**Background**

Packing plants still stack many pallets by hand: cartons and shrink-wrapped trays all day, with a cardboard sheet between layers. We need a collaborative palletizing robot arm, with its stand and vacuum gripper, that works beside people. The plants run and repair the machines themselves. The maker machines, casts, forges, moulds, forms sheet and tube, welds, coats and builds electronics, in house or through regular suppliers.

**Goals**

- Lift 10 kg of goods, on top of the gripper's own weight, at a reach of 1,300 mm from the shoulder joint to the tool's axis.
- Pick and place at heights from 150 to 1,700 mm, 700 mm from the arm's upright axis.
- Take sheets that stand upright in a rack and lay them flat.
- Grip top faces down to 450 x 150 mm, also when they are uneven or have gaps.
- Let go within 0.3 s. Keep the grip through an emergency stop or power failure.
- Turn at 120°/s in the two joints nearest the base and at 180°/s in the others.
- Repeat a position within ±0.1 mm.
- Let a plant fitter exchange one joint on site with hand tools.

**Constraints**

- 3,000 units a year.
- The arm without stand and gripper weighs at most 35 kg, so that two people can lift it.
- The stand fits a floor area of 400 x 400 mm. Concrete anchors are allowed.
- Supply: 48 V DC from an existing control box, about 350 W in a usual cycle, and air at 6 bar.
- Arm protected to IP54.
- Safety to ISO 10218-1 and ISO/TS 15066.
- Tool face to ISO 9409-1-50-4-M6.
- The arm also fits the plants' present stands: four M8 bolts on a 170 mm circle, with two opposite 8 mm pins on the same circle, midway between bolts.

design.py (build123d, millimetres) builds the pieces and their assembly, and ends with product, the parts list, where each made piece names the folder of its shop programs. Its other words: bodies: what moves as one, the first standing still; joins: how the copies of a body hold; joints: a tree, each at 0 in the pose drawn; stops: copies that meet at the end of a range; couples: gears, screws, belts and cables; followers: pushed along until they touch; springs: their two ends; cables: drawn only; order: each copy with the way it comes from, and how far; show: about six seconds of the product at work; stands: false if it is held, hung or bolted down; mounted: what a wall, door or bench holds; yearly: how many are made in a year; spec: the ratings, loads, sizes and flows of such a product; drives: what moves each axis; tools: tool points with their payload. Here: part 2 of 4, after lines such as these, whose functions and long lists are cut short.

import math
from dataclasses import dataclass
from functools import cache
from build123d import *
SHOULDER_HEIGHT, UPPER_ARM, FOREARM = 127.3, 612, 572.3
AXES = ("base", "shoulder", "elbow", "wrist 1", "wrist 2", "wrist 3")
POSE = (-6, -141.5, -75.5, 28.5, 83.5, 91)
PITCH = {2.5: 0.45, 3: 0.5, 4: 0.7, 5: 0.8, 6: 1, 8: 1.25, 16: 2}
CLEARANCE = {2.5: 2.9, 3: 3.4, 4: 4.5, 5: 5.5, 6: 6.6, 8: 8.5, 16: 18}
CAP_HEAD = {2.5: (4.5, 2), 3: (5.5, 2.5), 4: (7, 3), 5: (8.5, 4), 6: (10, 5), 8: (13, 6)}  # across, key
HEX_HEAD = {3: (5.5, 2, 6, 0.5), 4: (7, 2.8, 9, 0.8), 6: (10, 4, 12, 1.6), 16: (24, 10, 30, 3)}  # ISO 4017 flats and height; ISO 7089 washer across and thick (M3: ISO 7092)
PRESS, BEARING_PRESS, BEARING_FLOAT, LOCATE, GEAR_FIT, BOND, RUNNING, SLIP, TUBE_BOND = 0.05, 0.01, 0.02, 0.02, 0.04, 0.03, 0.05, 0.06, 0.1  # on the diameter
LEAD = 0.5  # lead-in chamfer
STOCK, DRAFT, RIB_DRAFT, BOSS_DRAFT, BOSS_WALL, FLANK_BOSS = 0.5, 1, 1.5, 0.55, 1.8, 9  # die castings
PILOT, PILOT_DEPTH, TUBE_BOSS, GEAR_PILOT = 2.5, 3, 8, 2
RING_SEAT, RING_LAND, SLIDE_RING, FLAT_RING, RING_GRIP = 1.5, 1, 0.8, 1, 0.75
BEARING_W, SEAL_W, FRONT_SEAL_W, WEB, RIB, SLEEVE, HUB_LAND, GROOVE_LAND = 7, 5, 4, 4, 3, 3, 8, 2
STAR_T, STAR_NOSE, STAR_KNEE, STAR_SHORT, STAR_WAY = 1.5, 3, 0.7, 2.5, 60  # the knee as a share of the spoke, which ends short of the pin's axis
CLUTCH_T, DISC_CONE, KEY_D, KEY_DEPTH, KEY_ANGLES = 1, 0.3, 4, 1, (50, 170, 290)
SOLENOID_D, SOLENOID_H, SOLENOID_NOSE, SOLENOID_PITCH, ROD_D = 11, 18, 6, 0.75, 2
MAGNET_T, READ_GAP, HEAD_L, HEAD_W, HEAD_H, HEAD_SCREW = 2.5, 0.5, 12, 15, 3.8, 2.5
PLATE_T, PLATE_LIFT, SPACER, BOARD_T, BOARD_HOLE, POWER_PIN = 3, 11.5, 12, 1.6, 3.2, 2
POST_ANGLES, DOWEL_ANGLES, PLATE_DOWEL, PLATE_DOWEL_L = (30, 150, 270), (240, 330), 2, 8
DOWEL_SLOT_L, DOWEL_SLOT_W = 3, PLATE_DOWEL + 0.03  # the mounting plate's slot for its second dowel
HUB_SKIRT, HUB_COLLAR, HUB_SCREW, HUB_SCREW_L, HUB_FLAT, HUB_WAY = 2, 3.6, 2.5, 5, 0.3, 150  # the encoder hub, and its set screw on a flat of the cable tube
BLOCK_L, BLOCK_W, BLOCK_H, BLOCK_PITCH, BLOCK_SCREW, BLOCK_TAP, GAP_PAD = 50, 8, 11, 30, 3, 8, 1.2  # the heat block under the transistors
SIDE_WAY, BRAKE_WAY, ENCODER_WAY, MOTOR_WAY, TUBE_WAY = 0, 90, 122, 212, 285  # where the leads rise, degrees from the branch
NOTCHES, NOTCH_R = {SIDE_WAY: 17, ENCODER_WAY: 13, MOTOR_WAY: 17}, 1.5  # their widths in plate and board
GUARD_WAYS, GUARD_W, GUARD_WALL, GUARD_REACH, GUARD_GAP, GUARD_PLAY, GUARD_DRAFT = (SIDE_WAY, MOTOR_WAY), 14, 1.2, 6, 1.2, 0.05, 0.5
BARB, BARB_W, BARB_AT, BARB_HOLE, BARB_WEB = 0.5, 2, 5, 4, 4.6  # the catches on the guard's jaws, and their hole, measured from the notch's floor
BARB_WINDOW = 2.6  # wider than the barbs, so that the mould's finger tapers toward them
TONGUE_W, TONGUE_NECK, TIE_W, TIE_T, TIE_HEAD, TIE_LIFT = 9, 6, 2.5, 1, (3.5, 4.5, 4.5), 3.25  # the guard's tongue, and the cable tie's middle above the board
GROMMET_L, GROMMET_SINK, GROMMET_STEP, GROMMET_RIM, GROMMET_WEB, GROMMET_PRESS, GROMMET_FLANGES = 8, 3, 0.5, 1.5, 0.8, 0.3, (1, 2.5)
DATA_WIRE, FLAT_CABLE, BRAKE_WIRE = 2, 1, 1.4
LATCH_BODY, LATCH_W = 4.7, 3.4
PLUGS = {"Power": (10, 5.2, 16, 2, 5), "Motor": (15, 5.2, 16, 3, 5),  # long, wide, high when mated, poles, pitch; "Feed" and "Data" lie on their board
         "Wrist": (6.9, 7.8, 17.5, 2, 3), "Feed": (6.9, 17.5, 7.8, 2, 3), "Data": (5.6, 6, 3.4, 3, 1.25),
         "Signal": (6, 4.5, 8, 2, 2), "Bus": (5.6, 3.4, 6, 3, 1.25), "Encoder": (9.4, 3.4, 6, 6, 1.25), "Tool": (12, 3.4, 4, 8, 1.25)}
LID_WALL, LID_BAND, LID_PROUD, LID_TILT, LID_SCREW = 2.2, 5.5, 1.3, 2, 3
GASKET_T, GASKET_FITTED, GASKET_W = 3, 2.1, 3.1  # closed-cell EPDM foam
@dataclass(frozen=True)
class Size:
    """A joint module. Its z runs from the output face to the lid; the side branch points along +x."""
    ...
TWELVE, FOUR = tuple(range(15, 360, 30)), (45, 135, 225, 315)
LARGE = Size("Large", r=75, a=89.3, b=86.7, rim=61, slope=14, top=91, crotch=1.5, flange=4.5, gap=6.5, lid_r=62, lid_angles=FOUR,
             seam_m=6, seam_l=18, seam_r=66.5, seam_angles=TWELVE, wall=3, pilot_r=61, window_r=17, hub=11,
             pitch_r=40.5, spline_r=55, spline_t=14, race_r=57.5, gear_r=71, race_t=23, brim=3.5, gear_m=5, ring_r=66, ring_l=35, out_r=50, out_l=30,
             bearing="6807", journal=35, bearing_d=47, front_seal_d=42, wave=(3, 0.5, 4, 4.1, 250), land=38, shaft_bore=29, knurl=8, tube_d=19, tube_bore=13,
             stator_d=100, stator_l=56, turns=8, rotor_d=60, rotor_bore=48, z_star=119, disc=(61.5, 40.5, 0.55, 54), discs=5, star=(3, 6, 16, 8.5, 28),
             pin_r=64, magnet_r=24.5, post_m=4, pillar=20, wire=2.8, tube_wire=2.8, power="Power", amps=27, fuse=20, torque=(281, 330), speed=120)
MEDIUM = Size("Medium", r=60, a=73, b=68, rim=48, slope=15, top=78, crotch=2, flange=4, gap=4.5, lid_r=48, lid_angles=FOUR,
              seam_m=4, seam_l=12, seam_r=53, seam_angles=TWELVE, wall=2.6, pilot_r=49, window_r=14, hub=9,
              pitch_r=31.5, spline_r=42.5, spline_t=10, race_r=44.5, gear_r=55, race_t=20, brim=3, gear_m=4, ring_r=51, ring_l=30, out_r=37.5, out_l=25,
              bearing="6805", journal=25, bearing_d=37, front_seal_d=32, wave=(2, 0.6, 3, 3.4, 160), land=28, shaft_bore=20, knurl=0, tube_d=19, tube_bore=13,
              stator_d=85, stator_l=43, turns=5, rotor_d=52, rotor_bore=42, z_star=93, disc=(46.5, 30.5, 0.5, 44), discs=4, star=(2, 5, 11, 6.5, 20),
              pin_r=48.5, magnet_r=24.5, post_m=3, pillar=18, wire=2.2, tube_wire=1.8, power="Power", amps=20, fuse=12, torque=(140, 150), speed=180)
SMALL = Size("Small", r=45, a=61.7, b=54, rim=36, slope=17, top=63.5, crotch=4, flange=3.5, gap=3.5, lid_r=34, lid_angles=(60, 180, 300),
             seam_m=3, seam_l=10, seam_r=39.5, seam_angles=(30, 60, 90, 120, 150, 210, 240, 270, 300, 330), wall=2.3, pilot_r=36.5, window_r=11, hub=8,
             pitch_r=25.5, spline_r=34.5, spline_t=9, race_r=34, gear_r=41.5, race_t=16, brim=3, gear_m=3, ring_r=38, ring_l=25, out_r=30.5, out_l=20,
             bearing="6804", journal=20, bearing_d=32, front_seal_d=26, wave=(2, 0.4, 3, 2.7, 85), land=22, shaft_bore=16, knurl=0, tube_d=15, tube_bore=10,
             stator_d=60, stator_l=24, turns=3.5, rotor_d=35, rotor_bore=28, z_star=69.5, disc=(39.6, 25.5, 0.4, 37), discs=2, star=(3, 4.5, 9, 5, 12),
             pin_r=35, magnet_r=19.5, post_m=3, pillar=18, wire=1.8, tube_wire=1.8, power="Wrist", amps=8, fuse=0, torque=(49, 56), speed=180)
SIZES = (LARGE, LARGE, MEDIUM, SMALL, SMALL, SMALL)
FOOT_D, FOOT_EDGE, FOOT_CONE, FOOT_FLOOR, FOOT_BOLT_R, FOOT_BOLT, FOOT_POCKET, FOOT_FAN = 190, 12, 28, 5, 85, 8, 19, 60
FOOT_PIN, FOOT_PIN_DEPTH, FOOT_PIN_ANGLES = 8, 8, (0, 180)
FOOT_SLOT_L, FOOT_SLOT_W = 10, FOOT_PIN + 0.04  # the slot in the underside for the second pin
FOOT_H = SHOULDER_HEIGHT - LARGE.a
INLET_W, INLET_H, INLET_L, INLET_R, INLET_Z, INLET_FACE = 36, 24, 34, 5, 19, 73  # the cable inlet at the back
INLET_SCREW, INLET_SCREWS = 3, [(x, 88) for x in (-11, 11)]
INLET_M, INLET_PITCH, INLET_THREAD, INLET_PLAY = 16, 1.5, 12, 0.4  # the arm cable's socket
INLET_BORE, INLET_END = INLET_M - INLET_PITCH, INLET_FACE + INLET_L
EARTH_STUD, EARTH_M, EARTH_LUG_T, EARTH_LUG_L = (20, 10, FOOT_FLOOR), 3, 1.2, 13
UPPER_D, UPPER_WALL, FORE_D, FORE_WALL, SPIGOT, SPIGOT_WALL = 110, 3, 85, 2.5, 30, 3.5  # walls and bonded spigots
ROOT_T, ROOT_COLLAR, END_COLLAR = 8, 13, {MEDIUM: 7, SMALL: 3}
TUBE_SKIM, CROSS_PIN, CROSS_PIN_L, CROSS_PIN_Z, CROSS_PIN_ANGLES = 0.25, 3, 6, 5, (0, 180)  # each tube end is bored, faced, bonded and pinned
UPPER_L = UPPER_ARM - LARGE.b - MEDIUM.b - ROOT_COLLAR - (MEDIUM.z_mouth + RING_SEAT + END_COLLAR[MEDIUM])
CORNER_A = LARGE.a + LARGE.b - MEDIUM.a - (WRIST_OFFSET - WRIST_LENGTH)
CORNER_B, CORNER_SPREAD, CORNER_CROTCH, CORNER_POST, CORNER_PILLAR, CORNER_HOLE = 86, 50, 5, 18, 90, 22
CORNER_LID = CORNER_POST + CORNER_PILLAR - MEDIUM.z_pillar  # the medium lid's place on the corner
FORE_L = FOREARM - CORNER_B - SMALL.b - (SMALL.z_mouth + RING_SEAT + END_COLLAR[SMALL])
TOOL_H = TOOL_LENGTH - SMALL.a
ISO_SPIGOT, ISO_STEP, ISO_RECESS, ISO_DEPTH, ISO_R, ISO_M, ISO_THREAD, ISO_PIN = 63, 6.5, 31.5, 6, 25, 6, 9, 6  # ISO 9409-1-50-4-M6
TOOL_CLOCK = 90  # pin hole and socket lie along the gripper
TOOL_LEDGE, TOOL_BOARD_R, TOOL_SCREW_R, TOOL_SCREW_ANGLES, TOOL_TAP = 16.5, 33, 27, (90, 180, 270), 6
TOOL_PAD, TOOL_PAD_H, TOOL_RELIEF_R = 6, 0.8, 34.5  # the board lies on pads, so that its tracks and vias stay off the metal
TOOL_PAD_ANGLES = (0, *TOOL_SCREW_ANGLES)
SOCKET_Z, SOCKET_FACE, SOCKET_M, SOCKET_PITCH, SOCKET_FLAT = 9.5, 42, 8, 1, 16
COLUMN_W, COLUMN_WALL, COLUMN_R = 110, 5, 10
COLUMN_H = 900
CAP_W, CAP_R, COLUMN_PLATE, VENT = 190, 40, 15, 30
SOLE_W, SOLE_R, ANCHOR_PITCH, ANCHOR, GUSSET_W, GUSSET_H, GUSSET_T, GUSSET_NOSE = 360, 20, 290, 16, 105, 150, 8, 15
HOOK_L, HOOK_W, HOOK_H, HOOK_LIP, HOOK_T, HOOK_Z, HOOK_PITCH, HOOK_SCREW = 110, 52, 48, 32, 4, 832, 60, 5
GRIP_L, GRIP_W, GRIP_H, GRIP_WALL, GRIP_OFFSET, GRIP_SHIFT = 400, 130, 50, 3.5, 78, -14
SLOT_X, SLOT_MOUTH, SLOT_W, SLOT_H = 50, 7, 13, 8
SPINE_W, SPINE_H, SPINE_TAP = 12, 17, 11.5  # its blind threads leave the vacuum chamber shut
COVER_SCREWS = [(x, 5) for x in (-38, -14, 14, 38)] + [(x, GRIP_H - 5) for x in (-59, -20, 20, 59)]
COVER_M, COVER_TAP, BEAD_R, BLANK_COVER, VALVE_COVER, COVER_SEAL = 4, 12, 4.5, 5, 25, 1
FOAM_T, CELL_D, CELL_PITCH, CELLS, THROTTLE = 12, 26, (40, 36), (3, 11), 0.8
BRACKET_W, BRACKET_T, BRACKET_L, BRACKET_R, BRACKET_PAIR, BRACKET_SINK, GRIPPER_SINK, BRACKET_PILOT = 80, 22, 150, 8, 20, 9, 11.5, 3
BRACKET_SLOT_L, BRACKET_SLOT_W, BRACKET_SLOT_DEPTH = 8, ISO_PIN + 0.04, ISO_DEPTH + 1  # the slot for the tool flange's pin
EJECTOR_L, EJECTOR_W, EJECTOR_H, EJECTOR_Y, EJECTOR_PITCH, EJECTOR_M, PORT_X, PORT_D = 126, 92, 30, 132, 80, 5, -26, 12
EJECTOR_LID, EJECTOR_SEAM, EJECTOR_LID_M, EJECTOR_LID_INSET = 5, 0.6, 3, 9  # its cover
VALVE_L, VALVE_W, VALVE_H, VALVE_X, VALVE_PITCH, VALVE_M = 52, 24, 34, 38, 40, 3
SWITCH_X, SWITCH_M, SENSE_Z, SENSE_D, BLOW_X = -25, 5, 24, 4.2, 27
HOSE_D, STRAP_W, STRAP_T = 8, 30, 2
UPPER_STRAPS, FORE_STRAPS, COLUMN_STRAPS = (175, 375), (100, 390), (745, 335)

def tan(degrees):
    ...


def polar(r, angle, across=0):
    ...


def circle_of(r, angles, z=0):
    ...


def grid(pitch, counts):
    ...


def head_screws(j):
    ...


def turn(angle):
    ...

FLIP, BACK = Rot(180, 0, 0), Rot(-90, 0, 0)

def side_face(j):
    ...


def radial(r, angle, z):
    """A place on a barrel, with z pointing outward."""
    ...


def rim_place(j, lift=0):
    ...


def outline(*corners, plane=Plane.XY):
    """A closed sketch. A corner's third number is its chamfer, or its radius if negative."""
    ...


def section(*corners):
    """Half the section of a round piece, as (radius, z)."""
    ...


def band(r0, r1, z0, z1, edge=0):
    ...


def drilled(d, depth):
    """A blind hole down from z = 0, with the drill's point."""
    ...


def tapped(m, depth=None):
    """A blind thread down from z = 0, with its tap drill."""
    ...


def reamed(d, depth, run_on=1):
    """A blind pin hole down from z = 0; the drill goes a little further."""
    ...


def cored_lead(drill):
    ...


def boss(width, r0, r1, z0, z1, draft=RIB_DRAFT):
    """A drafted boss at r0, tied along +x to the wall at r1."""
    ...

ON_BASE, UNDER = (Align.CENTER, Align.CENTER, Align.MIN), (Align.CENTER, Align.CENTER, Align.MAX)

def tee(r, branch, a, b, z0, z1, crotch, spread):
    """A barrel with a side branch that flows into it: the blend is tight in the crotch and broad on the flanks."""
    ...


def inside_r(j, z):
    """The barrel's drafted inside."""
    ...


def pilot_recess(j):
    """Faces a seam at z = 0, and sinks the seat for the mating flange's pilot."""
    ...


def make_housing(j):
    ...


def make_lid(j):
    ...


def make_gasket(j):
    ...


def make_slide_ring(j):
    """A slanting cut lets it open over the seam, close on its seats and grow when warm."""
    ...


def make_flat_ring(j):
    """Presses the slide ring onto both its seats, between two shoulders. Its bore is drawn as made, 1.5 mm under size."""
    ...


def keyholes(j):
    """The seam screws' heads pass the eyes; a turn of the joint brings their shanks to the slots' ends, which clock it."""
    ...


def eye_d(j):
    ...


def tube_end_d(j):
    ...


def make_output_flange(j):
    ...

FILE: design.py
# ================================================================ encoders, plate and board
def make_magnet_ring(j, bore):
    with BuildPart() as ring:
        revolve(band(bore / 2, j.magnet_r, 0, MAGNET_T, 0.2), Axis.Z)
    return ring.part


def make_read_head(hole):
    """Its origin lies between the two screws; the sensor looks along +z at the inner end."""
    with BuildPart() as head:
        with Locations((3 - HEAD_L / 2, 0, 0)):
            Box(HEAD_L, HEAD_W, HEAD_H, align=ON_BASE)
        chamfer(head.edges().filter_by(Axis.Z), 1)
        with GridLocations(0, math.dist(*head_screws(SMALL)), 1, 2):
            Hole(hole / 2)
    return head.part


def make_bush(j):
    r0, r1 = tube_end_d(j) / 2, j.bush_d / 2 + 0.045
    with BuildPart() as bush:
        revolve(section((r0, -1, 0.3), (r1, -1, LEAD), (r1, PLATE_T), (r1 + 2, PLATE_T), (r1 + 2, PLATE_T + 1), (r0, PLATE_T + 1)), Axis.Z)
    return bush.part


def notched_disc(j, r, notches):
    with BuildSketch() as disc:
        Circle(r)
        for angle, (floor, width) in notches.items():
            with Locations(turn(angle) * Pos(floor + 15, 0)):
                RectangleRounded(30, width, NOTCH_R, mode=Mode.SUBTRACT)
    return disc.sketch


def lead_notches(j, play=0):
    return {angle: (j.notch_r - (GUARD_WALL + play if angle in GUARD_WAYS else 0), width) for angle, width in NOTCHES.items()}


def barb_holes(j):
    return [polar(j.notch_r - GUARD_WALL - BARB_WEB - BARB_HOLE / 2, angle) for angle in GUARD_WAYS]


def dowel_slot(j):
    """The second dowel's place, with x along the line through both."""
    return Pos(*polar(j.way_r, DOWEL_ANGLES[1])) * turn(sum(DOWEL_ANGLES) / 2 + 90)


def make_mounting_plate(j):
    with BuildPart() as plate:
        with BuildSketch():
            add(notched_disc(j, j.plate_r, lead_notches(j)))
            with Locations(*[turn(a) * Pos(j.way_r + 5, 0) for a in POST_ANGLES]):
                SlotCenterToCenter(10, CLEARANCE[j.post_m], mode=Mode.SUBTRACT)
        extrude(amount=PLATE_T)
        Hole(j.bush_d / 2)
        with Locations(*circle_of(j.lid_r, j.lid_angles)):
            Hole(LID_SCREW / 2)
        with Locations(polar(j.pin_r, BRAKE_WAY)):
            Hole(SOLENOID_NOSE / 2)
        with Locations(*head_screws(j)):
            Hole(CLEARANCE[HEAD_SCREW] / 2)
        with Locations(polar(j.way_r, DOWEL_ANGLES[0])):  # two dowels set bush, read heads and solenoid true to the housing
            Hole(PLATE_DOWEL / 2)
        with BuildSketch(dowel_slot(j)):  # the second only clocks the plate, and leaves their distance free
            SlotOverall(DOWEL_SLOT_L, DOWEL_SLOT_W)
        extrude(amount=PLATE_T, mode=Mode.SUBTRACT)
        with Locations(*barb_holes(j)):
            Hole(BARB_HOLE / 2)
        for point in block_screws(j):
            with Locations(point):
                Hole(CLEARANCE[BLOCK_SCREW] / 2)
    return plate.part


def make_lead_guard():
    """A channel that leads wires past the brake star, and with the barrel shuts them in. Its z points outward, and its x from the plate's underside toward the motor.
    Two jaws straddle the plate in its notch and snap into a hole, a lip reaches in under the star, and a tongue rises through the board for the cable tie."""
    t, half, tongue = GUARD_WALL, GUARD_W / 2, TONGUE_W / 2
    foot, shoulder, tie = PLATE_LIFT + GUARD_GAP + t, 1 - PLATE_T - SPACER, -PLATE_T - SPACER - BOARD_T - TIE_LIFT
    end, jaw = tie - TIE_W / 2 - 1.5, PLATE_T / 2 + GUARD_PLAY
    barb = outline((jaw + t / 2, -BARB_AT), (jaw - BARB, -BARB_AT), (jaw + 0.1, -GUARD_REACH), (jaw + t / 2, -GUARD_REACH), plane=Plane.XZ)
    with BuildPart() as guard:
        with BuildSketch():
            add(outline((foot, -half), (foot, half), (shoulder, half, -1), (shoulder, tongue, -1), (end, tongue, -0.5), (end, -tongue, -0.5), (shoulder, -tongue, -1), (shoulder, -half, -1)))
            with Locations((tie, -tongue), (tie, tongue)):
                Rectangle(TIE_W + 0.5, TONGUE_W - TONGUE_NECK, mode=Mode.SUBTRACT)
            with Locations((-PLATE_T / 2, 0)):  # the mould reaches the barbs through this window
                Rectangle(2 * jaw, BARB_WINDOW, mode=Mode.SUBTRACT)
        extrude(amount=-t)
        with BuildSketch(Plane.XY.offset(-t)):  # lip and jaws
            with Locations((foot - t / 2, 0), *[(side * (jaw + t / 2) - PLATE_T / 2, 0) for side in (-1, 1)]):
                Rectangle(t, GUARD_W)
        extrude(amount=-GUARD_REACH, taper=GUARD_DRAFT)
        for angle in (0, 180):
            extrude(Pos(-PLATE_T / 2, 0, -t) * turn(angle) * barb, BARB_W / 2, both=True)
        fillet(guard.edges().filter_by(Axis.Y).sort_by_distance((foot, 0, 0))[0], t - 0.1)
        with BuildSketch():  # cheeks
            with Locations(*[((foot + shoulder) / 2, side * (half - t / 2)) for side in (-1, 1)]):
                SlotOverall(foot - shoulder - 2 * t, t)
        extrude(amount=GUARD_REACH, taper=GUARD_DRAFT)
    return guard.part


def tie_pitch(j):
    return max(j.wire, DATA_WIRE)


def make_cable_tie(j):
    """Binds three leads to a guard's tongue, so that no pull reaches their plugs or draws them toward the star. Its x points outward."""
    high, half = tie_pitch(j), 1.5 * tie_pitch(j)
    back = half - TONGUE_NECK / 2 + 0.1
    bundle = outline((-GUARD_WALL, -half, -back), (high, -half, -high / 2), (high, half, -high / 2), (-GUARD_WALL, half, -back))
    with BuildPart() as tie:
        with BuildSketch():
            add(bundle)
            offset(amount=TIE_T)
            add(bundle, mode=Mode.SUBTRACT)
        extrude(amount=TIE_W / 2, both=True)
        with Locations((TIE_HEAD[1] / 2 - GUARD_WALL, -half - TIE_HEAD[0] / 2)):
            Box(TIE_HEAD[1], TIE_HEAD[0], TIE_HEAD[2])
    return tie.part


def lane_pitch(wire):
    return wire + GROMMET_WEB


def make_grommet(j, *corners):
    """It grips each of three leads, so that they twist only between the joint's two grommets, clear of the tube's wall. Its slits are left off"""
    with BuildPart() as grommet:
        revolve(section((0, corners[0][1]), *corners, (0, corners[-1][1])), Axis.Z)
        for lane, d in ((-1, j.tube_wire), (0, j.tube_wire), (1, DATA_WIRE)):
            with Locations((0, lane * lane_pitch(j.tube_wire))):
                Hole(d / 2)
    return grommet.part


def make_tube_grommet(j):
    r = j.grommet_r + GROMMET_PRESS / 2
    return make_grommet(j, (r, 0), (r, GROMMET_L, 0.3))


def make_board_grommet(j):
    r, rim, (under, over) = j.grommet_r + GROMMET_PRESS / 2, j.grommet_r + GROMMET_RIM, GROMMET_FLANGES
    return make_grommet(j, (rim, -under, LEAD), (rim, 0), (r, 0), (r, BOARD_T), (rim, BOARD_T), (rim, BOARD_T + over, -1))


COOLED, BLOCK_HOLES = (LARGE, MEDIUM), grid((0, BLOCK_PITCH), (1, 2))  # the wrists' transistors lose under 1 W, and need no block


def block_r(j):
    return sockets(j)["motor"][2] - 7.5


def block_screws(j):
    return [polar(block_r(j), MOTOR_WAY, y) for _, y in BLOCK_HOLES if j in COOLED]


def make_heat_block():
    """Leads the transistors' heat from the board's underside into the mounting plate, and so into the housing."""
    with BuildPart() as block:
        Box(BLOCK_W, BLOCK_L, BLOCK_H, align=ON_BASE)
        with Locations(*BLOCK_HOLES):
            add(FLIP * tapped(BLOCK_SCREW, BLOCK_TAP), mode=Mode.SUBTRACT)
    return block.part


def make_gap_pad():
    with BuildPart() as pad:
        Box(BLOCK_W, BLOCK_L, GAP_PAD, align=ON_BASE)
    return pad.part


def make_drive_board(j):
    with BuildPart() as board:
        extrude(notched_disc(j, j.board_r, {**lead_notches(j, 0.3), BRAKE_WAY: (j.pin_r - SOLENOID_D / 2 - 1, SOLENOID_D + 2)}), BOARD_T)
        Hole(j.grommet_r)
        with Locations(*circle_of(j.lid_r, j.lid_angles)):
            Hole(BOARD_HOLE / 2)
        with Locations(*power_pins(sockets(j))):
            Hole(POWER_PIN / 2)
    return board.part


def loop_span(j):
    """From a rising lead to its plug: a half turn of more than three diameters' radius."""
    return 7 * max(j.wire, DATA_WIRE)


def sockets(j):
    """The drive board's sockets: kind, angle, radius, offset across."""
    outer, inner = j.way_r - loop_span(j), loop_span(j)
    return {"side power": (j.power, SIDE_WAY, outer, -3), "tube power": (j.power, TUBE_WAY, inner, -3), "motor": ("Motor", MOTOR_WAY, outer, 0),
            "side data": ("Bus", SIDE_WAY, outer, 6), "tube data": ("Bus", TUBE_WAY, inner, 6), "brake": ("Signal", BRAKE_WAY, j.pin_r - 16, -4),
            "motor encoder": ("Encoder", ENCODER_WAY, j.way_r - 10, -4), "output encoder": ("Encoder", ENCODER_WAY, j.way_r - 15, 4)}


TOOL_SOCKETS = {"power": ("Feed", 180, -6, 16), "data": ("Data", 180, -6, -18), "tool": ("Tool", 0, 20, 0)}


def socket_place(kind, angle, r, across):
    return turn(angle) * Pos(r, across, BOARD_T)


def power_pins(table):
    heavy = [(socket_place(*socket), *PLUGS[socket[0]][3:]) for socket in table.values() if socket[0] in ("Power", "Motor")]
    return [place * Pos(point) for place, poles, pitch in heavy for point in grid((0, pitch), (1, poles))]


def make_plug(kind):
    """A socket with its keyed plug; the poles stand in a row along y."""
    long, wide, high = PLUGS[kind][:3]
    with BuildPart() as plug:
        Box(wide, long, high * 0.6, align=ON_BASE)
        chamfer(plug.edges().filter_by(Axis.Z).group_by(Axis.Y)[-1], 0.8)
        Box(wide - 1.2, long - 1.2, high, align=ON_BASE)
    return plug.part


def make_latching_plug(kind):
    """A socket with its crimp plug. Body and latch lie within a circle of 9.6, so a finished lead passes the wrists' cable tubes."""
    long, wide, high = PLUGS[kind][:3]
    body = (wide, long, LATCH_BODY) if kind == "Feed" else (LATCH_BODY, long, high)
    with BuildPart() as plug:
        Box(wide, LATCH_W, high, align=ON_BASE)
        with Locations((-wide / 2, 0)):
            Box(*body, align=(Align.MIN, Align.CENTER, Align.MIN))
    return plug.part


def make_tool_board():
    with BuildPart() as board:
        Cylinder(TOOL_BOARD_R, BOARD_T, align=ON_BASE)
        with Locations(*circle_of(TOOL_SCREW_R, TOOL_SCREW_ANGLES)):
            Hole(BOARD_HOLE / 2)
    return board.part


# ================================================================ foot, tubes, corner and tool flange
FOOT_SLOT = turn(FOOT_PIN_ANGLES[1]) * Pos(FOOT_BOLT_R, 0)


def make_foot():
    j, r, apex = LARGE, FOOT_D / 2, FOOT_BOLT_R - FOOT_POCKET / 2 / math.sin(math.radians(FOOT_FAN))
    fan = outline((apex, 0, -FOOT_POCKET / 2), *((r + 1, side * (r + 1 - apex) * tan(FOOT_FAN)) for side in (-1, 1)))
    with BuildPart() as foot:
        revolve(section((0, 0), (r, 0, LEAD), (r, FOOT_EDGE, -2), (j.r, FOOT_CONE, -6), (j.r, FOOT_H, 0.4), (j.pilot_r, FOOT_H, LEAD), (j.pilot_r, FOOT_H - PILOT_DEPTH),
                        (j.pilot_r - 1, FOOT_H - PILOT_DEPTH), (j.pilot_r - 1, FOOT_FLOOR, -3), (0, FOOT_FLOOR)), Axis.Z)
        with BuildSketch(Plane.XY.offset(FOOT_EDGE)):
            with Locations(*map(turn, FOUR)):
                add(fan)
        extrude(amount=FOOT_H, mode=Mode.SUBTRACT)
        with Locations(*circle_of(FOOT_BOLT_R, FOUR)):
            Hole(CLEARANCE[FOOT_BOLT] / 2)
        with Locations(*circle_of(FOOT_BOLT_R, FOOT_PIN_ANGLES)):
            Hole(FOOT_PIN / 2 - 0.1)
        with Locations(polar(FOOT_BOLT_R, FOOT_PIN_ANGLES[0])):  # one pin places the foot
            Cylinder(FOOT_PIN / 2, FOOT_PIN_DEPTH, align=ON_BASE, mode=Mode.SUBTRACT)
        with BuildSketch(FOOT_SLOT):  # the other only clocks it
            SlotOverall(FOOT_SLOT_L, FOOT_SLOT_W)
        extrude(amount=FOOT_PIN_DEPTH, mode=Mode.SUBTRACT)
        with Locations(EARTH_STUD):
            Hole(EARTH_M / 2)
        with Locations(*circle_of(j.seam_r, j.seam_angles, FOOT_H)):
            add(tapped(j.seam_m), mode=Mode.SUBTRACT)
        with BuildSketch(Plane.XZ.offset(-INLET_FACE)):  # seat of the cable inlet
            with Locations((0, INLET_Z + INLET_PLAY / 2)):
                RectangleRounded(INLET_W + INLET_PLAY, INLET_H + INLET_PLAY, INLET_R)
        extrude(amount=-INLET_L, mode=Mode.SUBTRACT)
        with Locations(Pos(0, INLET_FACE, INLET_Z) * BACK):
            Cylinder(INLET_BORE / 2, 18, align=UNDER, mode=Mode.SUBTRACT)
        with Locations(*INLET_SCREWS):
            Hole(INLET_SCREW / 2)
    return foot.part


INLET_HOLES = [(x, y - INLET_FACE - INLET_L / 2, INLET_H / 2) for x, y in INLET_SCREWS]


def make_cable_inlet():
    """It is bedded in sealant in the foot's seat, and carries the arm's socket clear of the rim."""
    with BuildPart() as inlet:
        with BuildSketch(Plane.XZ):
            RectangleRounded(INLET_W, INLET_H, INLET_R)
            Circle(INLET_BORE / 2, mode=Mode.SUBTRACT)
        extrude(amount=INLET_L / 2, both=True)
        with Locations(Pos(0, INLET_L / 2) * BACK):
            Cylinder(INLET_M / 2, INLET_THREAD + 2 * INLET_PITCH, align=UNDER, mode=Mode.SUBTRACT)
        with Locations(*INLET_HOLES):
            Hole(CLEARANCE[INLET_SCREW] / 2)
    return inlet.part


def make_earth_lug():
    with BuildPart() as lug:
        Cylinder(3.5, EARTH_LUG_T, align=ON_BASE)
        with Locations((0, EARTH_LUG_L / 2)):
            Box(4, EARTH_LUG_L, EARTH_LUG_T, align=ON_BASE)
        with Locations((0, EARTH_LUG_L - 3)):
            Box(4, 6, 4, align=ON_BASE)
        Hole(BOARD_HOLE / 2)
    return lug.part


def spigot_r(d, wall):
    return d / 2 - wall + TUBE_SKIM - TUBE_BOND / 2


def cross_pins(d, *heights):
    """Places on a tube's skin. The pins keep the axes at its two ends parallel, back up the bond, and carry the earth across it."""
    return [radial(d / 2, angle, z) for z in heights for angle in CROSS_PIN_ANGLES]


def tube_pins(d, length):
    return cross_pins(d, CROSS_PIN_Z, length - CROSS_PIN_Z)


def make_arm_tube(d, wall, length):
    r, bore, seat, deep = d / 2, d / 2 - wall, d / 2 - wall + TUBE_SKIM, SPIGOT + 1
    with BuildPart() as tube:
        revolve(section((seat, 0, LEAD), (r, 0, 0.4), (r, length, 0.4), (seat, length, LEAD), (seat, length - deep), (bore, length - deep - 1), (bore, deep + 1), (seat, deep)), Axis.Z)
        with Locations(*tube_pins(d, length)):
            Cylinder(CROSS_PIN / 2, 4 * CROSS_PIN_L, mode=Mode.SUBTRACT)
    return tube.part


def make_shoulder_flange():
    j, spigot = LARGE, spigot_r(UPPER_D, UPPER_WALL)
    bore, pilot, collar = spigot - SPIGOT_WALL, j.pilot_r - SLIP / 2, UPPER_D / 2 + 1
    with BuildPart() as flange:
        revolve(section((bore, -PILOT, 1), (pilot, -PILOT, LEAD), (pilot, 0), (j.r, 0, 0.4), (j.r, ROOT_T, -2), (collar, ROOT_T, -3), (collar, ROOT_COLLAR, 0.8),
                        (spigot, ROOT_COLLAR), (spigot, ROOT_COLLAR + SPIGOT, 1), (bore, ROOT_COLLAR + SPIGOT, 1)), Axis.Z)
        with Locations(*circle_of(j.seam_r, j.seam_angles)):
            Hole(CLEARANCE[j.seam_m] / 2)
        with Locations(*cross_pins(UPPER_D, ROOT_COLLAR + CROSS_PIN_Z)):
            Cylinder(CROSS_PIN / 2, 4 * CROSS_PIN_L, mode=Mode.SUBTRACT)
    return flange.part


def tube_neck(j):
    return j.seam_r - eye_d(j) / 2 - 0.75


def tube_butt(j):
    return j.z_mouth + RING_SEAT + END_COLLAR[j]


def make_tube_end(j, d, wall):
    """A keyhole flange like a joint's own, with a groove for the screw heads under the seam rings."""
    spigot, pilot, neck, step = spigot_r(d, wall), j.pilot_r - SLIP / 2, tube_neck(j), j.ring_seat_r
    z, butt = j.z_mouth + RING_SEAT, tube_butt(j)
    with BuildPart() as end:
        revolve(section((neck - 4, -PILOT, 1), (pilot, -PILOT, LEAD), (pilot, 0), (j.r, 0, 0.4), (j.r, z + 2), (d / 2, butt), (spigot, butt),
                        (spigot, butt + SPIGOT, 1), (spigot - SPIGOT_WALL, butt + SPIGOT, 1), (spigot - SPIGOT_WALL, butt, -2), (neck - 4, butt, 1)), Axis.Z)
        revolve(section((neck, j.flange), (step, j.flange), (step, j.flange - RING_LAND), (j.r + 1, j.flange - RING_LAND),
                        (j.r + 1, z), (step, z), (step, j.z_mouth), (neck, j.z_mouth)), Axis.Z, mode=Mode.SUBTRACT)
        extrude(keyholes(j), j.flange, both=True, mode=Mode.SUBTRACT)
        with Locations(*cross_pins(d, butt + CROSS_PIN_Z)):
            Cylinder(CROSS_PIN / 2, 4 * CROSS_PIN_L, mode=Mode.SUBTRACT)
    return end.part


CORNER_SPIGOT = spigot_r(FORE_D, FORE_WALL)
CORNER_BRANCH = Pos(CORNER_B, 0, CORNER_A) * Rot(0, 90, 0)


@cache
def corner_skin():
    j = MEDIUM
    body = tee(j.r, FORE_D / 2 + 0.5, CORNER_A, CORNER_B + STOCK, -STOCK, j.a + j.top, CORNER_CROTCH, CORNER_SPREAD)
    with BuildPart() as skin:
        add(body.split(Plane(rim_place(j, CORNER_LID)), Keep.BOTTOM))
        with Locations(CORNER_BRANCH):
            Cylinder(CORNER_SPIGOT + STOCK, SPIGOT, align=ON_BASE)
    return skin.part

@cache
def corner_rooms():
    """What its three slides form: the pilot, the barrel, and the way into the forearm."""
    j, floor, top = MEDIUM, PILOT_DEPTH + RIB, MEDIUM.a + MEDIUM.top + CORNER_LID
    with BuildPart() as pilot:
        revolve(section((0, -STOCK - 1), (j.pilot_r - STOCK, -STOCK - 1), (j.pilot_r - STOCK - 0.2, PILOT_DEPTH + 0.5), (CORNER_HOLE, PILOT_DEPTH + 0.5),
                        (CORNER_HOLE - 0.3, floor), (0, floor)), Axis.Z)
        revolve(band(0, j.r, -STOCK - 1, -STOCK), Axis.Z)
        with Locations(*circle_of(j.seam_r, j.seam_angles, -STOCK)):
            add(FLIP * cored_lead(j.seam_m - PITCH[j.seam_m]))
    with BuildPart() as barrel:
        revolve(section((0, floor), (inside_r(j, floor - CORNER_LID), floor, -2), (inside_r(j, top - CORNER_LID), top), (0, top)), Axis.Z)
        plain = barrel.part
        for angle in j.seam_angles:
            with Locations(turn(angle)):
                add(boss(j.seam_m + 3, j.lid_r if angle in j.lid_angles else j.seam_r, j.r, floor - 1, CORNER_POST), mode=Mode.SUBTRACT)
    with BuildPart() as way:
        with Locations(CORNER_BRANCH * Pos(0, 0, SPIGOT + 1)):
            Cone(CORNER_SPIGOT - 4, CORNER_SPIGOT - 2.6, 80, align=UNDER)
        add(plain, mode=Mode.SUBTRACT)
    return pilot.part, barrel.part, way.part


def make_elbow_corner():
    j = MEDIUM
    with BuildPart() as spigot_cut:
        revolve(section((CORNER_SPIGOT, 0), (j.r, 0), (j.r, SPIGOT), (CORNER_SPIGOT - LEAD, SPIGOT), (CORNER_SPIGOT, SPIGOT - LEAD)), Axis.Z)
    with BuildPart() as corner:
        add(corner_skin())
        for room in corner_rooms():
            add(room, mode=Mode.SUBTRACT)
        add(FLIP * pilot_recess(j), mode=Mode.SUBTRACT)
        add(CORNER_BRANCH * spigot_cut.part, mode=Mode.SUBTRACT)
        with Locations(*circle_of(j.seam_r, j.seam_angles)):
            add(FLIP * tapped(j.seam_m), mode=Mode.SUBTRACT)
        with Locations(*circle_of(j.lid_r, j.lid_angles, CORNER_POST)):
            add(tapped(LID_SCREW), mode=Mode.SUBTRACT)
        with Locations(*[CORNER_BRANCH * pin for pin in cross_pins(FORE_D, CROSS_PIN_Z)]):
            Cylinder(CROSS_PIN / 2, 4 * CROSS_PIN_L, mode=Mode.SUBTRACT)
    return corner.part


def tool_flange_blank():
    j, step = SMALL, TOOL_H - ISO_STEP
    with BuildPart() as blank:
        revolve(section((0, TOOL_LEDGE + 3), (TOOL_SCREW_R - 6, TOOL_LEDGE + 3), (TOOL_SCREW_R - 3.5, TOOL_LEDGE), (j.pilot_r - 1, TOOL_LEDGE, -1), (j.pilot_r - 1, PILOT_DEPTH), (j.pilot_r, PILOT_DEPTH),
                        (j.pilot_r, 0, LEAD), (j.r, 0, 0.4), (j.r, step, 2), (ISO_SPIGOT / 2, step), (ISO_SPIGOT / 2, TOOL_H, 1), (ISO_RECESS / 2, TOOL_H, LEAD),
                        (ISO_RECESS / 2, TOOL_H - ISO_DEPTH), (0, TOOL_H - ISO_DEPTH)), Axis.Z)
    return blank.part


def make_tool_flange():
    """The face is ISO 9409-1-50-4-M6."""
    j = SMALL
    with BuildPart() as flange:
        add(tool_flange_blank())
        with BuildSketch(Plane.XY.offset(TOOL_LEDGE)):
            Circle(TOOL_RELIEF_R)
            with Locations(*circle_of(TOOL_SCREW_R, TOOL_PAD_ANGLES)):
                Circle(TOOL_PAD / 2, mode=Mode.SUBTRACT)
        extrude(amount=TOOL_PAD_H, mode=Mode.SUBTRACT)
        with Locations(*circle_of(ISO_R, FOUR, TOOL_H)):
            add(tapped(ISO_M, ISO_THREAD), mode=Mode.SUBTRACT)
        with Locations((ISO_R, 0, TOOL_H)):
            add(reamed(ISO_PIN, ISO_DEPTH), mode=Mode.SUBTRACT)
        with Locations(*circle_of(ISO_R, (0, *FOUR), TOOL_H)):
            Cone(ISO_M / 2, ISO_M / 2 + LEAD, LEAD, align=UNDER, mode=Mode.SUBTRACT)
        with Locations(*circle_of(j.seam_r, j.seam_angles)):
            add(FLIP * tapped(j.seam_m), mode=Mode.SUBTRACT)
        with Locations(*circle_of(TOOL_SCREW_R, TOOL_SCREW_ANGLES, TOOL_LEDGE)):
            add(FLIP * tapped(3, TOOL_TAP), mode=Mode.SUBTRACT)
        with Locations(radial(SOCKET_FACE, 0, SOCKET_Z)):
            Box(SOCKET_FLAT, j.r, 10, align=ON_BASE, mode=Mode.SUBTRACT)  # a flat right across, open to a spanner
            Cylinder(SOCKET_M / 2, 10, align=UNDER, mode=Mode.SUBTRACT)
    return flange.part


def make_panel_socket(m, flats, thread, height):
    with BuildPart() as socket:
        with BuildSketch():
            RegularPolygon(flats / 2, 6, major_radius=False)
        extrude(amount=height / 4)
        revolve(band(0, m / 2, -thread, height, LEAD), Axis.Z)
        revolve(band(m * 0.3, m * 0.4, height - 3, height), Axis.Z, mode=Mode.SUBTRACT)
    return socket.part


# ================================================================ column
COLUMN_L = COLUMN_H - 2 * COLUMN_PLATE
HOOK_HOLES = [(y, HOOK_H - 8) for y in (-HOOK_PITCH / 2, HOOK_PITCH / 2)]
ANCHORS = grid((ANCHOR_PITCH, ANCHOR_PITCH), (2, 2))


def make_column_tube():
    with BuildPart() as tube:
        with BuildSketch():
            RectangleRounded(COLUMN_W, COLUMN_W, COLUMN_R)
            offset(amount=-COLUMN_WALL, mode=Mode.SUBTRACT)
        extrude(amount=COLUMN_L)
        with Locations(*[Pos(COLUMN_W / 2, y, HOOK_Z + z - COLUMN_PLATE) * Rot(0, 90, 0) for y, z in HOOK_HOLES]):
            Hole(HOOK_SCREW / 2, COLUMN_WALL + 1)
    return tube.part


def make_top_plate():
    with BuildPart() as plate:
        with BuildSketch():
            RectangleRounded(CAP_W, CAP_W, CAP_R)
        extrude(amount=COLUMN_PLATE)
        Hole(VENT / 2)
        with Locations(*circle_of(FOOT_BOLT_R, FOUR)):
            Hole(FOOT_BOLT / 2)
        with Locations(*circle_of(FOOT_BOLT_R, FOOT_PIN_ANGLES)):
            Hole(FOOT_PIN / 2)
    return plate.part


def make_sole_plate():
    with BuildPart() as plate:
        with BuildSketch():
            RectangleRounded(SOLE_W, SOLE_W, SOLE_R)
        extrude(amount=COLUMN_PLATE)
        Hole(VENT / 2)
        with Locations(*ANCHORS):
            Hole(CLEARANCE[ANCHOR] / 2)
    return plate.part


def make_gusset():
    with BuildPart() as gusset:
        extrude(outline((0, 0, 10), (GUSSET_W, 0), (GUSSET_W, GUSSET_NOSE), (GUSSET_NOSE, GUSSET_H), (0, GUSSET_H)), GUSSET_T)
    return gusset.part


def make_cable_hook():
    """A blue J section under the top plate, for the pendant's cable."""
    t = HOOK_T
    with BuildPart() as hook:
        extrude(outline((0, 0, -2 * t), (HOOK_W, 0, -5 * t), (HOOK_W, HOOK_LIP, -1.5), (HOOK_W - t, HOOK_LIP, -1.5), (HOOK_W - t, t, -4 * t), (t, t, -t), (t, HOOK_H, -1.5), (0, HOOK_H, -1),
                        plane=Plane.XZ), HOOK_L / 2, both=True)
        with Locations(*[Pos(0, y, z) * Rot(0, 90, 0) for y, z in HOOK_HOLES]):
            Hole(CLEARANCE[HOOK_SCREW] / 2)
    return hook.part


def make_strap(half, corner, hose):
    """Hook-and-loop tape round a tube of this half width and corner radius, and over the hose at that place."""
    centres = [(Vector(polar((half - corner) * math.sqrt(2), a)), corner) for a in FOUR] if corner < half else [(Vector(), half)]
    wheels = [*centres, (Vector(hose), HOSE_D / 2 + 0.2)]
    with BuildPart() as strap:
        with BuildSketch():
            for more, mode in ((STRAP_T, Mode.ADD), (0, Mode.SUBTRACT)):
                normals = [(q - p).normalized().rotate(Axis.Z, -math.degrees(math.acos((r - s) / (q - p).length))) for (p, r), (q, s) in zip(wheels, wheels[1:] + wheels[:1])]
                with BuildLine():
                    for k, ((p, r), n) in enumerate(zip(wheels, normals)):
                        q, s = wheels[(k + 1) % len(wheels)]
                        TangentArc(p + normals[k - 1] * (r + more), p + n * (r + more), tangent=normals[k - 1].rotate(Axis.Z, 90))
                        Line(p + n * (r + more), q + n * (s + more))
                make_face(mode=mode)
        extrude(amount=STRAP_W / 2, both=True)
    return strap.part


# ================================================================ gripper
CELL_PLACES = grid(CELL_PITCH, CELLS)
SLOT_SCREWS, BACK_SCREWS = ([(x, y - GRIP_SHIFT) for y in (-BRACKET_PAIR, BRACKET_PAIR)] for x in (SLOT_X, 0))
EJECTOR_SCREWS = [(0, EJECTOR_Y + y) for y in (-EJECTOR_PITCH / 2, EJECTOR_PITCH / 2)]
EJECTOR_LID_SCREWS = grid((EJECTOR_W - 2 * EJECTOR_LID_INSET, EJECTOR_L - 2 * EJECTOR_LID_INSET), (2, 2))
BRACKET_HOLES = [(GRIP_OFFSET + x, GRIP_SHIFT + y) for x, y in SLOT_SCREWS + BACK_SCREWS]
BRACKET_SLOT = turn(TOOL_CLOCK) * Pos(ISO_R, 0)
VALVE_SCREWS = (VALVE_X - VALVE_PITCH / 2, VALVE_X + VALVE_PITCH / 2)


def make_gripper_bracket():
    """Mates with ISO 9409-1-50-4-M6."""
    half = BRACKET_W / 2
    with BuildPart() as bracket:
        extrude(outline((-half, -half, 10 - half), (BRACKET_L, -half, -BRACKET_R), (BRACKET_L, half, -BRACKET_R), (-half, half, 10 - half)), BRACKET_T)
        revolve(section((0, 0), (0, -BRACKET_PILOT), ((ISO_RECESS - SLIP) / 2, -BRACKET_PILOT, LEAD), ((ISO_RECESS - SLIP) / 2, 0)), Axis.Z)
        for places, sink in ((circle_of(ISO_R, FOUR, BRACKET_T), BRACKET_SINK), ([Pos(p) * FLIP for p in BRACKET_HOLES], GRIPPER_SINK)):
            with Locations(*places):
                CounterBoreHole(CLEARANCE[ISO_M] / 2, (CAP_HEAD[ISO_M][0] + 1) / 2, sink)
        with BuildSketch(BRACKET_SLOT):  # the pilot centres the bracket, and the pin only clocks it
            SlotOverall(BRACKET_SLOT_L, BRACKET_SLOT_W)
        extrude(amount=BRACKET_SLOT_DEPTH, mode=Mode.SUBTRACT)
    return bracket.part


def gripper_profile():
    """One vacuum chamber, with two T-slots and a spine in its back, and beads for the covers' screws."""
    w = GRIP_WALL
    with BuildSketch() as chamber:
        with Locations((0, GRIP_H / 2)):
            Rectangle(GRIP_W - 2 * w, GRIP_H - 2 * w)
        with Locations((-SLOT_X - 5, 0), (SLOT_X + 5, 0)):
            Rectangle(SLOT_W + 16, 2 * (SLOT_H + 6), mode=Mode.SUBTRACT)
        RectangleRounded(SPINE_W, 2 * SPINE_H, 2, mode=Mode.SUBTRACT)
        with Locations(*COVER_SCREWS):
            Circle(BEAD_R, mode=Mode.SUBTRACT)
    with BuildSketch() as profile:
        with Locations((0, GRIP_H / 2)):
            RectangleRounded(GRIP_W, GRIP_H, 3)
        add(chamber.sketch, mode=Mode.SUBTRACT)
        with Locations((-SLOT_X, 3 + SLOT_H / 2), (SLOT_X, 3 + SLOT_H / 2)):
            RectangleRounded(SLOT_W, SLOT_H, 0.5, mode=Mode.SUBTRACT)
        with Locations((-SLOT_X, 0), (SLOT_X, 0)):
            Rectangle(SLOT_MOUTH, 8, mode=Mode.SUBTRACT)
    return profile.sketch


def gripper_end(way):
    """An end of the gripper's body: the profile's x and y, with z along -y."""
    return Pos(0, way * GRIP_L / 2, 0) * Rot(90, 0, 0)


def make_gripper_body():
    with BuildPart() as body:
        extrude(Plane.XZ * gripper_profile(), GRIP_L / 2, both=True)
        with Locations(*[(x, y, GRIP_H) for x, y in CELL_PLACES]):  # throttles keep the vacuum when some cells stay uncovered
            Hole(THROTTLE / 2, GRIP_WALL + 1)
        with Locations((PORT_X, EJECTOR_Y)):
            Hole(PORT_D / 2, GRIP_WALL + 2)
        for places, m in ((BACK_SCREWS, ISO_M), (EJECTOR_SCREWS, EJECTOR_M)):
            with Locations(*places):
                add(FLIP * tapped(m, SPINE_TAP), mode=Mode.SUBTRACT)
        with Locations(*[gripper_end(-1) * Pos(p) for p in COVER_SCREWS], *[gripper_end(1) * Pos(p) * FLIP for p in COVER_SCREWS]):
            add(tapped(COVER_M, COVER_TAP), mode=Mode.SUBTRACT)
    return body.part


def make_end_cover(thickness=BLANK_COVER):
    with BuildPart() as cover:
        with BuildSketch():
            with Locations((0, GRIP_H / 2)):
                RectangleRounded(GRIP_W + 4, GRIP_H + 6, 5)
        extrude(amount=thickness)
        with Locations(*COVER_SCREWS):
            Hole(CLEARANCE[COVER_M] / 2)
    return cover.part


def make_cover_seal():
    with BuildPart() as seal:
        add(make_end_cover(COVER_SEAL))
        with BuildSketch():
            with Locations((0, GRIP_H / 2 + 1)):
                RectangleRounded(GRIP_W - 4 * GRIP_WALL, GRIP_H / 2, 4)
        extrude(amount=COVER_SEAL, mode=Mode.SUBTRACT)
    return seal.part


def make_valve_cover():
    """Carries the valves and the vacuum switch. Two crossing holes lead from the switch to the chamber, and two from the blow-off valve."""
    with BuildPart() as cover:
        add(make_end_cover(VALVE_COVER))
        with Locations(*[Pos(x, -3, VALVE_COVER / 2) * Rot(90, 0, 0) for x in VALVE_SCREWS]):
            add(tapped(VALVE_M), mode=Mode.SUBTRACT)
        with Locations(Pos(SWITCH_X, -3, VALVE_COVER / 2) * Rot(90, 0, 0)):
            add(tapped(SWITCH_M), mode=Mode.SUBTRACT)
        with Locations(*[Pos(x, -3, VALVE_COVER / 2) * Rot(90, 0, 0) for x in (SWITCH_X, BLOW_X)]):
            add(drilled(SENSE_D, SENSE_Z + 3), mode=Mode.SUBTRACT)
        with Locations(*[(x, SENSE_Z, VALVE_COVER) for x in (SWITCH_X, BLOW_X)]):
            add(drilled(2 * SENSE_D, VALVE_COVER / 2 + 4), mode=Mode.SUBTRACT)
    return cover.part


def make_foam():
    with BuildPart() as foam:
        with BuildSketch():
            RectangleRounded(GRIP_W, GRIP_L, 5)
            with Locations(*CELL_PLACES):
                Circle(CELL_D / 2, mode=Mode.SUBTRACT)
        extrude(amount=FOAM_T)
    return foam.part


def make_slot_nut():
    with BuildPart() as nut:
        Box(SLOT_W - 1.2, 20, SLOT_H - 1, align=ON_BASE)
        Hole(ISO_M / 2)
    return nut.part


def make_ejector():
    with BuildPart() as ejector:
        Box(EJECTOR_W, EJECTOR_L, EJECTOR_H, align=UNDER)
        fillet(ejector.edges().filter_by(Axis.Z), 6)
        fillet(ejector.edges().group_by(Axis.Z)[0], 3)
        with BuildSketch(Plane.XY.offset(EJECTOR_LID - EJECTOR_H)):  # the cover's seam
            RectangleRounded(EJECTOR_W + 2, EJECTOR_L + 2, 7)
            offset(amount=-1 - EJECTOR_SEAM, mode=Mode.SUBTRACT)
        extrude(amount=EJECTOR_SEAM, mode=Mode.SUBTRACT)
        with Locations(*[(x, y, -EJECTOR_H) for x, y in EJECTOR_LID_SCREWS]):
            add(FLIP * tapped(EJECTOR_LID_M), mode=Mode.SUBTRACT)
        with GridLocations(0, EJECTOR_PITCH, 1, 2):
            Hole(CLEARANCE[EJECTOR_M] / 2)
        with Locations((PORT_X, 0)):
            Hole(PORT_D / 2, EJECTOR_H / 2)
        with Locations((0, -EJECTOR_L / 2, -EJECTOR_H / 2)):  # exhaust
            with GridLocations(10, 0, 7, 1):
                Box(4, 6, EJECTOR_H / 2, mode=Mode.SUBTRACT)
    return ejector.part


def make_valve():
    """Two valves on one supply: the first feeds the ejector by a hose, the second blows into the cover through a sealed port in the base."""
    with BuildPart() as valve:
        Box(VALVE_L, VALVE_W, VALVE_H, align=UNDER)
        fillet(valve.edges().filter_by(Axis.Z), 3)
        with Locations((0, 0, -VALVE_H)):  # push-in elbow for the supply hose
            Cylinder(6, 10, align=UNDER)
        with Locations((0, -2, -VALVE_H - 10)):
            Cylinder(7, 22, rotation=(90, 0, 0))
        with GridLocations(VALVE_PITCH, 0, 2, 1):
            Hole(CLEARANCE[VALVE_M] / 2)
        with Locations((BLOW_X - VALVE_X, 0)):
            Hole(SENSE_D / 2, VALVE_H / 4)
    return valve.part


def make_vacuum_switch():
    with BuildPart() as switch:
        revolve(section((0, -6), (SWITCH_M / 2, -6, 0.4), (SWITCH_M / 2, 0), (8, 0), (8, 26, 1), (4, 26), (4, 32), (0, 32)), Axis.Z)
    return switch.part


# ================================================================ fasteners
@cache
def make_cap_screw(m, length):
    across, key = CAP_HEAD[m]
    with BuildPart() as screw:
        revolve(section((0, -length), (m / 2, -length, m / 10), (m / 2, 0), (across / 2, 0), (across / 2, m, m / 10), (0, m)), Axis.Z)
        with BuildSketch(Plane.XY.offset(m)):
            RegularPolygon(key / 2, 6, major_radius=False)
        extrude(amount=-0.55 * m, mode=Mode.SUBTRACT)
    return screw.part


def make_hex_screw(m, length):
    """With a captive washer, which stands on z = 0."""
    flats, height, washer, thick = HEX_HEAD[m]
    with BuildPart() as screw:
        revolve(section((0, thick - length), (m / 2, thick - length, m / 10), (m / 2, 0), (washer / 2, 0), (washer / 2, thick), (0, thick)), Axis.Z)
        with BuildSketch(Plane.XY.offset(thick)):
            RegularPolygon(flats / 2, 6, major_radius=False)
        extrude(amount=height)
    return screw.part


def make_set_screw(m, length):
    with BuildPart() as screw:
        revolve(section((0, -length), (m / 2, -length, 0.12 * m), (m / 2, 0), (0, 0)), Axis.Z)
        with BuildSketch():
            RegularPolygon(m / 4, 6, major_radius=False)
        extrude(amount=-0.8 * m, mode=Mode.SUBTRACT)
    return screw.part


STUD, SPACER_THREAD = 6, 7


def make_spacer(length):
    with BuildPart() as spacer:
        with BuildSketch():
            RegularPolygon(HEX_HEAD[LID_SCREW][0] / 2, 6, major_radius=False)
        extrude(amount=length)
        Cylinder(LID_SCREW / 2, STUD, align=UNDER)
        with Locations((0, 0, length)):
            Hole(LID_SCREW / 2, SPACER_THREAD)
    return spacer.part


def make_dowel(d, length):
    with BuildPart() as dowel:
        revolve(band(0, d / 2, 0, length, d / 10), Axis.Z)
    return dowel.part


# ================================================================ the chain of joints
OUT_1 = Pos(0, 0, COLUMN_H + FOOT_H)
JOINT_1 = OUT_1 * turn(POSE[0])
OUT_2 = JOINT_1 * side_face(LARGE)
JOINT_2 = OUT_2 * turn(POSE[1] - 90)
JOINT_3 = JOINT_2 * Pos(UPPER_ARM, 0, LARGE.a - MEDIUM.a) * turn(180)
OUT_3 = JOINT_3 * turn(POSE[2] + 180)
CORNER = OUT_3 * FLIP
JOINT_4 = CORNER * Pos(FOREARM, 0, CORNER_A - SMALL.a) * turn(180)
OUT_4 = JOINT_4 * turn(90 - POSE[3])
JOINT_5 = OUT_4 * side_face(SMALL).inverse()
OUT_5 = JOINT_5 * turn(180 - POSE[4])
JOINT_6 = OUT_5 * side_face(SMALL).inverse()
OUT_6 = JOINT_6 * turn(180 - POSE[5])
TOOL = OUT_6 * FLIP

FOOT, TOOL_FACE = Pos(0, 0, COLUMN_H), TOOL * Pos(0, 0, TOOL_H) * turn(-TOOL_CLOCK)
ROOT, ELBOW_END, WRIST_END = JOINT_2 * side_face(LARGE), JOINT_3 * side_face(MEDIUM), JOINT_4 * side_face(SMALL)
UPPER_TUBE, FORE_TUBE = ROOT * Pos(0, 0, ROOT_COLLAR), CORNER * CORNER_BRANCH
TOOL_BOARD = TOOL * Pos(0, 0, TOOL_LEDGE) * FLIP
GRIPPER = TOOL_FACE * Pos(GRIP_OFFSET, GRIP_SHIFT, BRACKET_T)
SEAL_FITTED = 0.85 * COVER_SEAL
BLANK_END, VALVE_END = GRIPPER * gripper_end(-1) * Pos(0, 0, SEAL_FITTED), GRIPPER * gripper_end(1) * Pos(0, 0, -SEAL_FITTED - VALVE_COVER)
VALVE_DECK = GRIPPER * Pos(0, GRIP_L / 2 + SEAL_FITTED + VALVE_COVER / 2, -3)
HOOK = Pos(COLUMN_W / 2, 0, HOOK_Z)
HOSE_LIFT = HOSE_D / 2 + 0.2
COLUMN_HOSE, UPPER_HOSE, FORE_HOSE = (COLUMN_W / 2 + HOSE_LIFT, -38), polar(UPPER_D / 2 + HOSE_LIFT, 95), polar(FORE_D / 2 + HOSE_LIFT, 40)
LINKS = ("frame", "shoulder link", "upper arm", "forearm", "wrist 1 link", "wrist 2 link", "hand")


@dataclass
class Joint:
    number: int
    size: Size
    housing: Location
    output: Location
    housing_body: str
    output_body: str

    name = property(lambda n: AXES[n.number])

    def own(self, piece, count=0):
        """Its copy, or copies, of a piece that goes by size."""
        return numbered(f"{self.size.name} {piece}", SIZES[: self.number].count(self.size), count)

    def shared(self, piece, count=0):
        return numbered(piece, self.number, count)


def numbered(piece, lot=0, count=0):
    return [f"{piece}-{lot * count + k + 1}" for k in range(count)] if count else f"{piece}-{lot + 1}"


# Base and shoulder stand on their outputs, so their housings move; further out the housings stand.
JOINTS = [Joint(k, SIZES[k], housing, output, *(LINKS[k : k + 2][:: -1 if k < 2 else 1]))
          for k, (housing, output) in enumerate(((JOINT_1, OUT_1), (JOINT_2, OUT_2), (JOINT_3, OUT_3), (JOINT_4, OUT_4), (JOINT_5, OUT_5), (JOINT_6, OUT_6)))]


def housings(j, z=0):
    return [n.housing * Pos(0, 0, z) for n in JOINTS if n.size is j]


def outputs(j, z=0):
    return [n.output * Pos(0, 0, z) for n in JOINTS if n.size is j]


def seams(j):
    return outputs(j) + {MEDIUM: [ELBOW_END], SMALL: [WRIST_END]}.get(j, [])


def lids(j):
    return housings(j) + [CORNER * Pos(0, 0, CORNER_LID)] * (j is MEDIUM)


def each(places, points, way=Location()):
    return [place * Pos(point) * way for place in places for point in points]


def bearings(j):
    return each(housings(j), [(0, 0, j.z_front), (0, 0, j.z_rear)])


def nests(j):
    return each(housings(j), [(0, 0, j.z_nest + k * j.disc[2]) for k in range(j.discs)])


def clutches(j):
    return each(housings(j), [(0, 0, j.z_star - CLUTCH_T), (0, 0, j.z_star + STAR_T)])


def cable_tubes(j, z=0):
    return [place * turn(HUB_WAY) for place in housings(j, z)]


def stars(j):
    return [place * turn(STAR_WAY) for place in housings(j, j.z_star)]


# What each guard carries: its joint, its way, and the size whose wires they are. The shoulder's side leads go on to the elbow.
BUNDLES = [(n, angle, MEDIUM if (n.name, angle) == ("shoulder", SIDE_WAY) else n.size) for n in JOINTS for angle in GUARD_WAYS]


def ties(j):
    return [n.housing * turn(angle) * Pos(n.size.notch_r, 0, n.size.z_tie) for n, angle, wires in BUNDLES if wires is j]


def heat_blocks(lift=0):
    return [place * turn(MOTOR_WAY) * Pos(block_r(j), 0, lift) for j in COOLED for place in housings(j, j.z_plate + PLATE_T)]


def gaskets(j):
    return [place * rim_place(j) * Pos(GASKET_FITTED / 2 * tan(j.slope), 0) for place in lids(j)]


def brakes(height):
    return [n.housing * Pos(*polar(n.size.pin_r, BRAKE_WAY), height(n.size)) for n in JOINTS]


def read_heads(lift):
    return [n.housing * turn(ENCODER_WAY) * Pos(n.size.magnet_r + 3.5, 0, n.size.z_plate + lift) for n in JOINTS]


def plugs(kind):
    boards = [(n.housing * Pos(0, 0, n.size.z_board), sockets(n.size)) for n in JOINTS] + [(TOOL_BOARD, TOOL_SOCKETS)]
    return [place * socket_place(*socket) for place, table in boards for socket in table.values() if socket[0] == kind]


def placed(piece, places):
    return [place * piece for place in places]


if __name__ == "__main__":
    assembly = Compound(children=[
        make_sole_plate(),  # Sole plate-1
        Pos(0, 0, COLUMN_PLATE) * make_column_tube(),  # Column tube-1
        Pos(0, 0, COLUMN_H - COLUMN_PLATE) * make_top_plate(),  # Top plate-1
        *placed(make_gusset(), [turn(a) * Pos(COLUMN_W / 2, GUSSET_T / 2, COLUMN_PLATE) * Rot(90, 0, 0) for a in range(0, 360, 90)]),  # Gusset
        *placed(make_hex_screw(ANCHOR, COLUMN_PLATE + HEX_HEAD[ANCHOR][3]), each([Pos(0, 0, COLUMN_PLATE)], ANCHORS)),  # Floor anchor
        HOOK * make_cable_hook(),  # Cable hook-1
        *placed(make_cap_screw(HOOK_SCREW, 10), each([HOOK], [(HOOK_T, y, z) for y, z in HOOK_HOLES], Rot(0, 90, 0))),  # Hook screw
        *placed(make_strap(COLUMN_W / 2, COLUMN_R, COLUMN_HOSE), [Pos(0, 0, z) for z in COLUMN_STRAPS]),  # Column strap
        FOOT * make_foot(),  # Foot-1
        *placed(make_dowel(FOOT_PIN, 20), each([FOOT], circle_of(FOOT_BOLT_R, FOOT_PIN_ANGLES, FOOT_PIN_DEPTH - 21))),  # Foot dowel
        *placed(make_cap_screw(FOOT_BOLT, 25), each([FOOT], circle_of(FOOT_BOLT_R, FOUR, FOOT_EDGE))),  # Foot bolt
        FOOT * Pos(0, INLET_FACE + INLET_L / 2, INLET_Z) * make_cable_inlet(),  # Cable inlet-1
        *placed(make_cap_screw(INLET_SCREW, 30), each([FOOT * Pos(0, 0, INLET_Z + INLET_H / 2)], INLET_SCREWS)),  # Inlet screw
        FOOT * Pos(0, INLET_END, INLET_Z) * BACK * make_panel_socket(INLET_M, 19, INLET_THREAD, 20),  # Arm socket-1
        FOOT * Pos(EARTH_STUD) * make_earth_lug(),  # Earth lug-1
        FOOT * Pos(EARTH_STUD) * Pos(0, 0, EARTH_LUG_T) * make_cap_screw(EARTH_M, 6),  # Earth screw-1
        ROOT * make_shoulder_flange(),  # Shoulder flange-1
        *placed(make_cap_screw(LARGE.seam_m, 18), each([ROOT], circle_of(LARGE.seam_r, LARGE.seam_angles, ROOT_T))),  # Shoulder flange screw
        UPPER_TUBE * make_arm_tube(UPPER_D, UPPER_WALL, UPPER_L),  # Upper tube-1
        ELBOW_END * make_tube_end(MEDIUM, UPPER_D, UPPER_WALL),  # Elbow flange-1
        *placed(make_strap(UPPER_D / 2, UPPER_D / 2, UPPER_HOSE), [ROOT * Pos(0, 0, z) for z in UPPER_STRAPS]),  # Upper strap
        CORNER * make_elbow_corner(),  # Elbow corner-1
        *placed(make_spacer(CORNER_PILLAR), each([CORNER], circle_of(MEDIUM.lid_r, MEDIUM.lid_angles, CORNER_POST))),  # Corner pillar
        FORE_TUBE * make_arm_tube(FORE_D, FORE_WALL, FORE_L),  # Forearm tube-1
        WRIST_END * make_tube_end(SMALL, FORE_D, FORE_WALL),  # Wrist flange-1
        *placed(make_dowel(CROSS_PIN, CROSS_PIN_L), [UPPER_TUBE * pin * FLIP for pin in tube_pins(UPPER_D, UPPER_L)] + [FORE_TUBE * pin * FLIP for pin in tube_pins(FORE_D, FORE_L)]),  # Cross pin
        *placed(make_strap(FORE_D / 2, FORE_D / 2, FORE_HOSE), [WRIST_END * Pos(0, 0, z) for z in FORE_STRAPS]),  # Forearm strap
        *placed(make_housing(LARGE), housings(LARGE)),  # Large housing
        *placed(make_lid(LARGE), lids(LARGE)),  # Large lid
        *placed(make_gasket(LARGE), gaskets(LARGE)),  # Large gasket
        *placed(make_cap_screw(LID_SCREW, 8), each(lids(LARGE), circle_of(LARGE.lid_r, LARGE.lid_angles, LARGE.z_pillar + LID_WALL))),  # Large lid screw
        *placed(make_slide_ring(LARGE), seams(LARGE)),  # Large slide ring
        *placed(make_flat_ring(LARGE), seams(LARGE)),  # Large flat ring
        *placed(make_hex_screw(LARGE.seam_m, LARGE.seam_l), each(seams(LARGE), circle_of(LARGE.seam_r, LARGE.seam_angles, LARGE.flange))),  # Large seam screw
        *placed(make_output_flange(LARGE), outputs(LARGE)),  # Large output flange
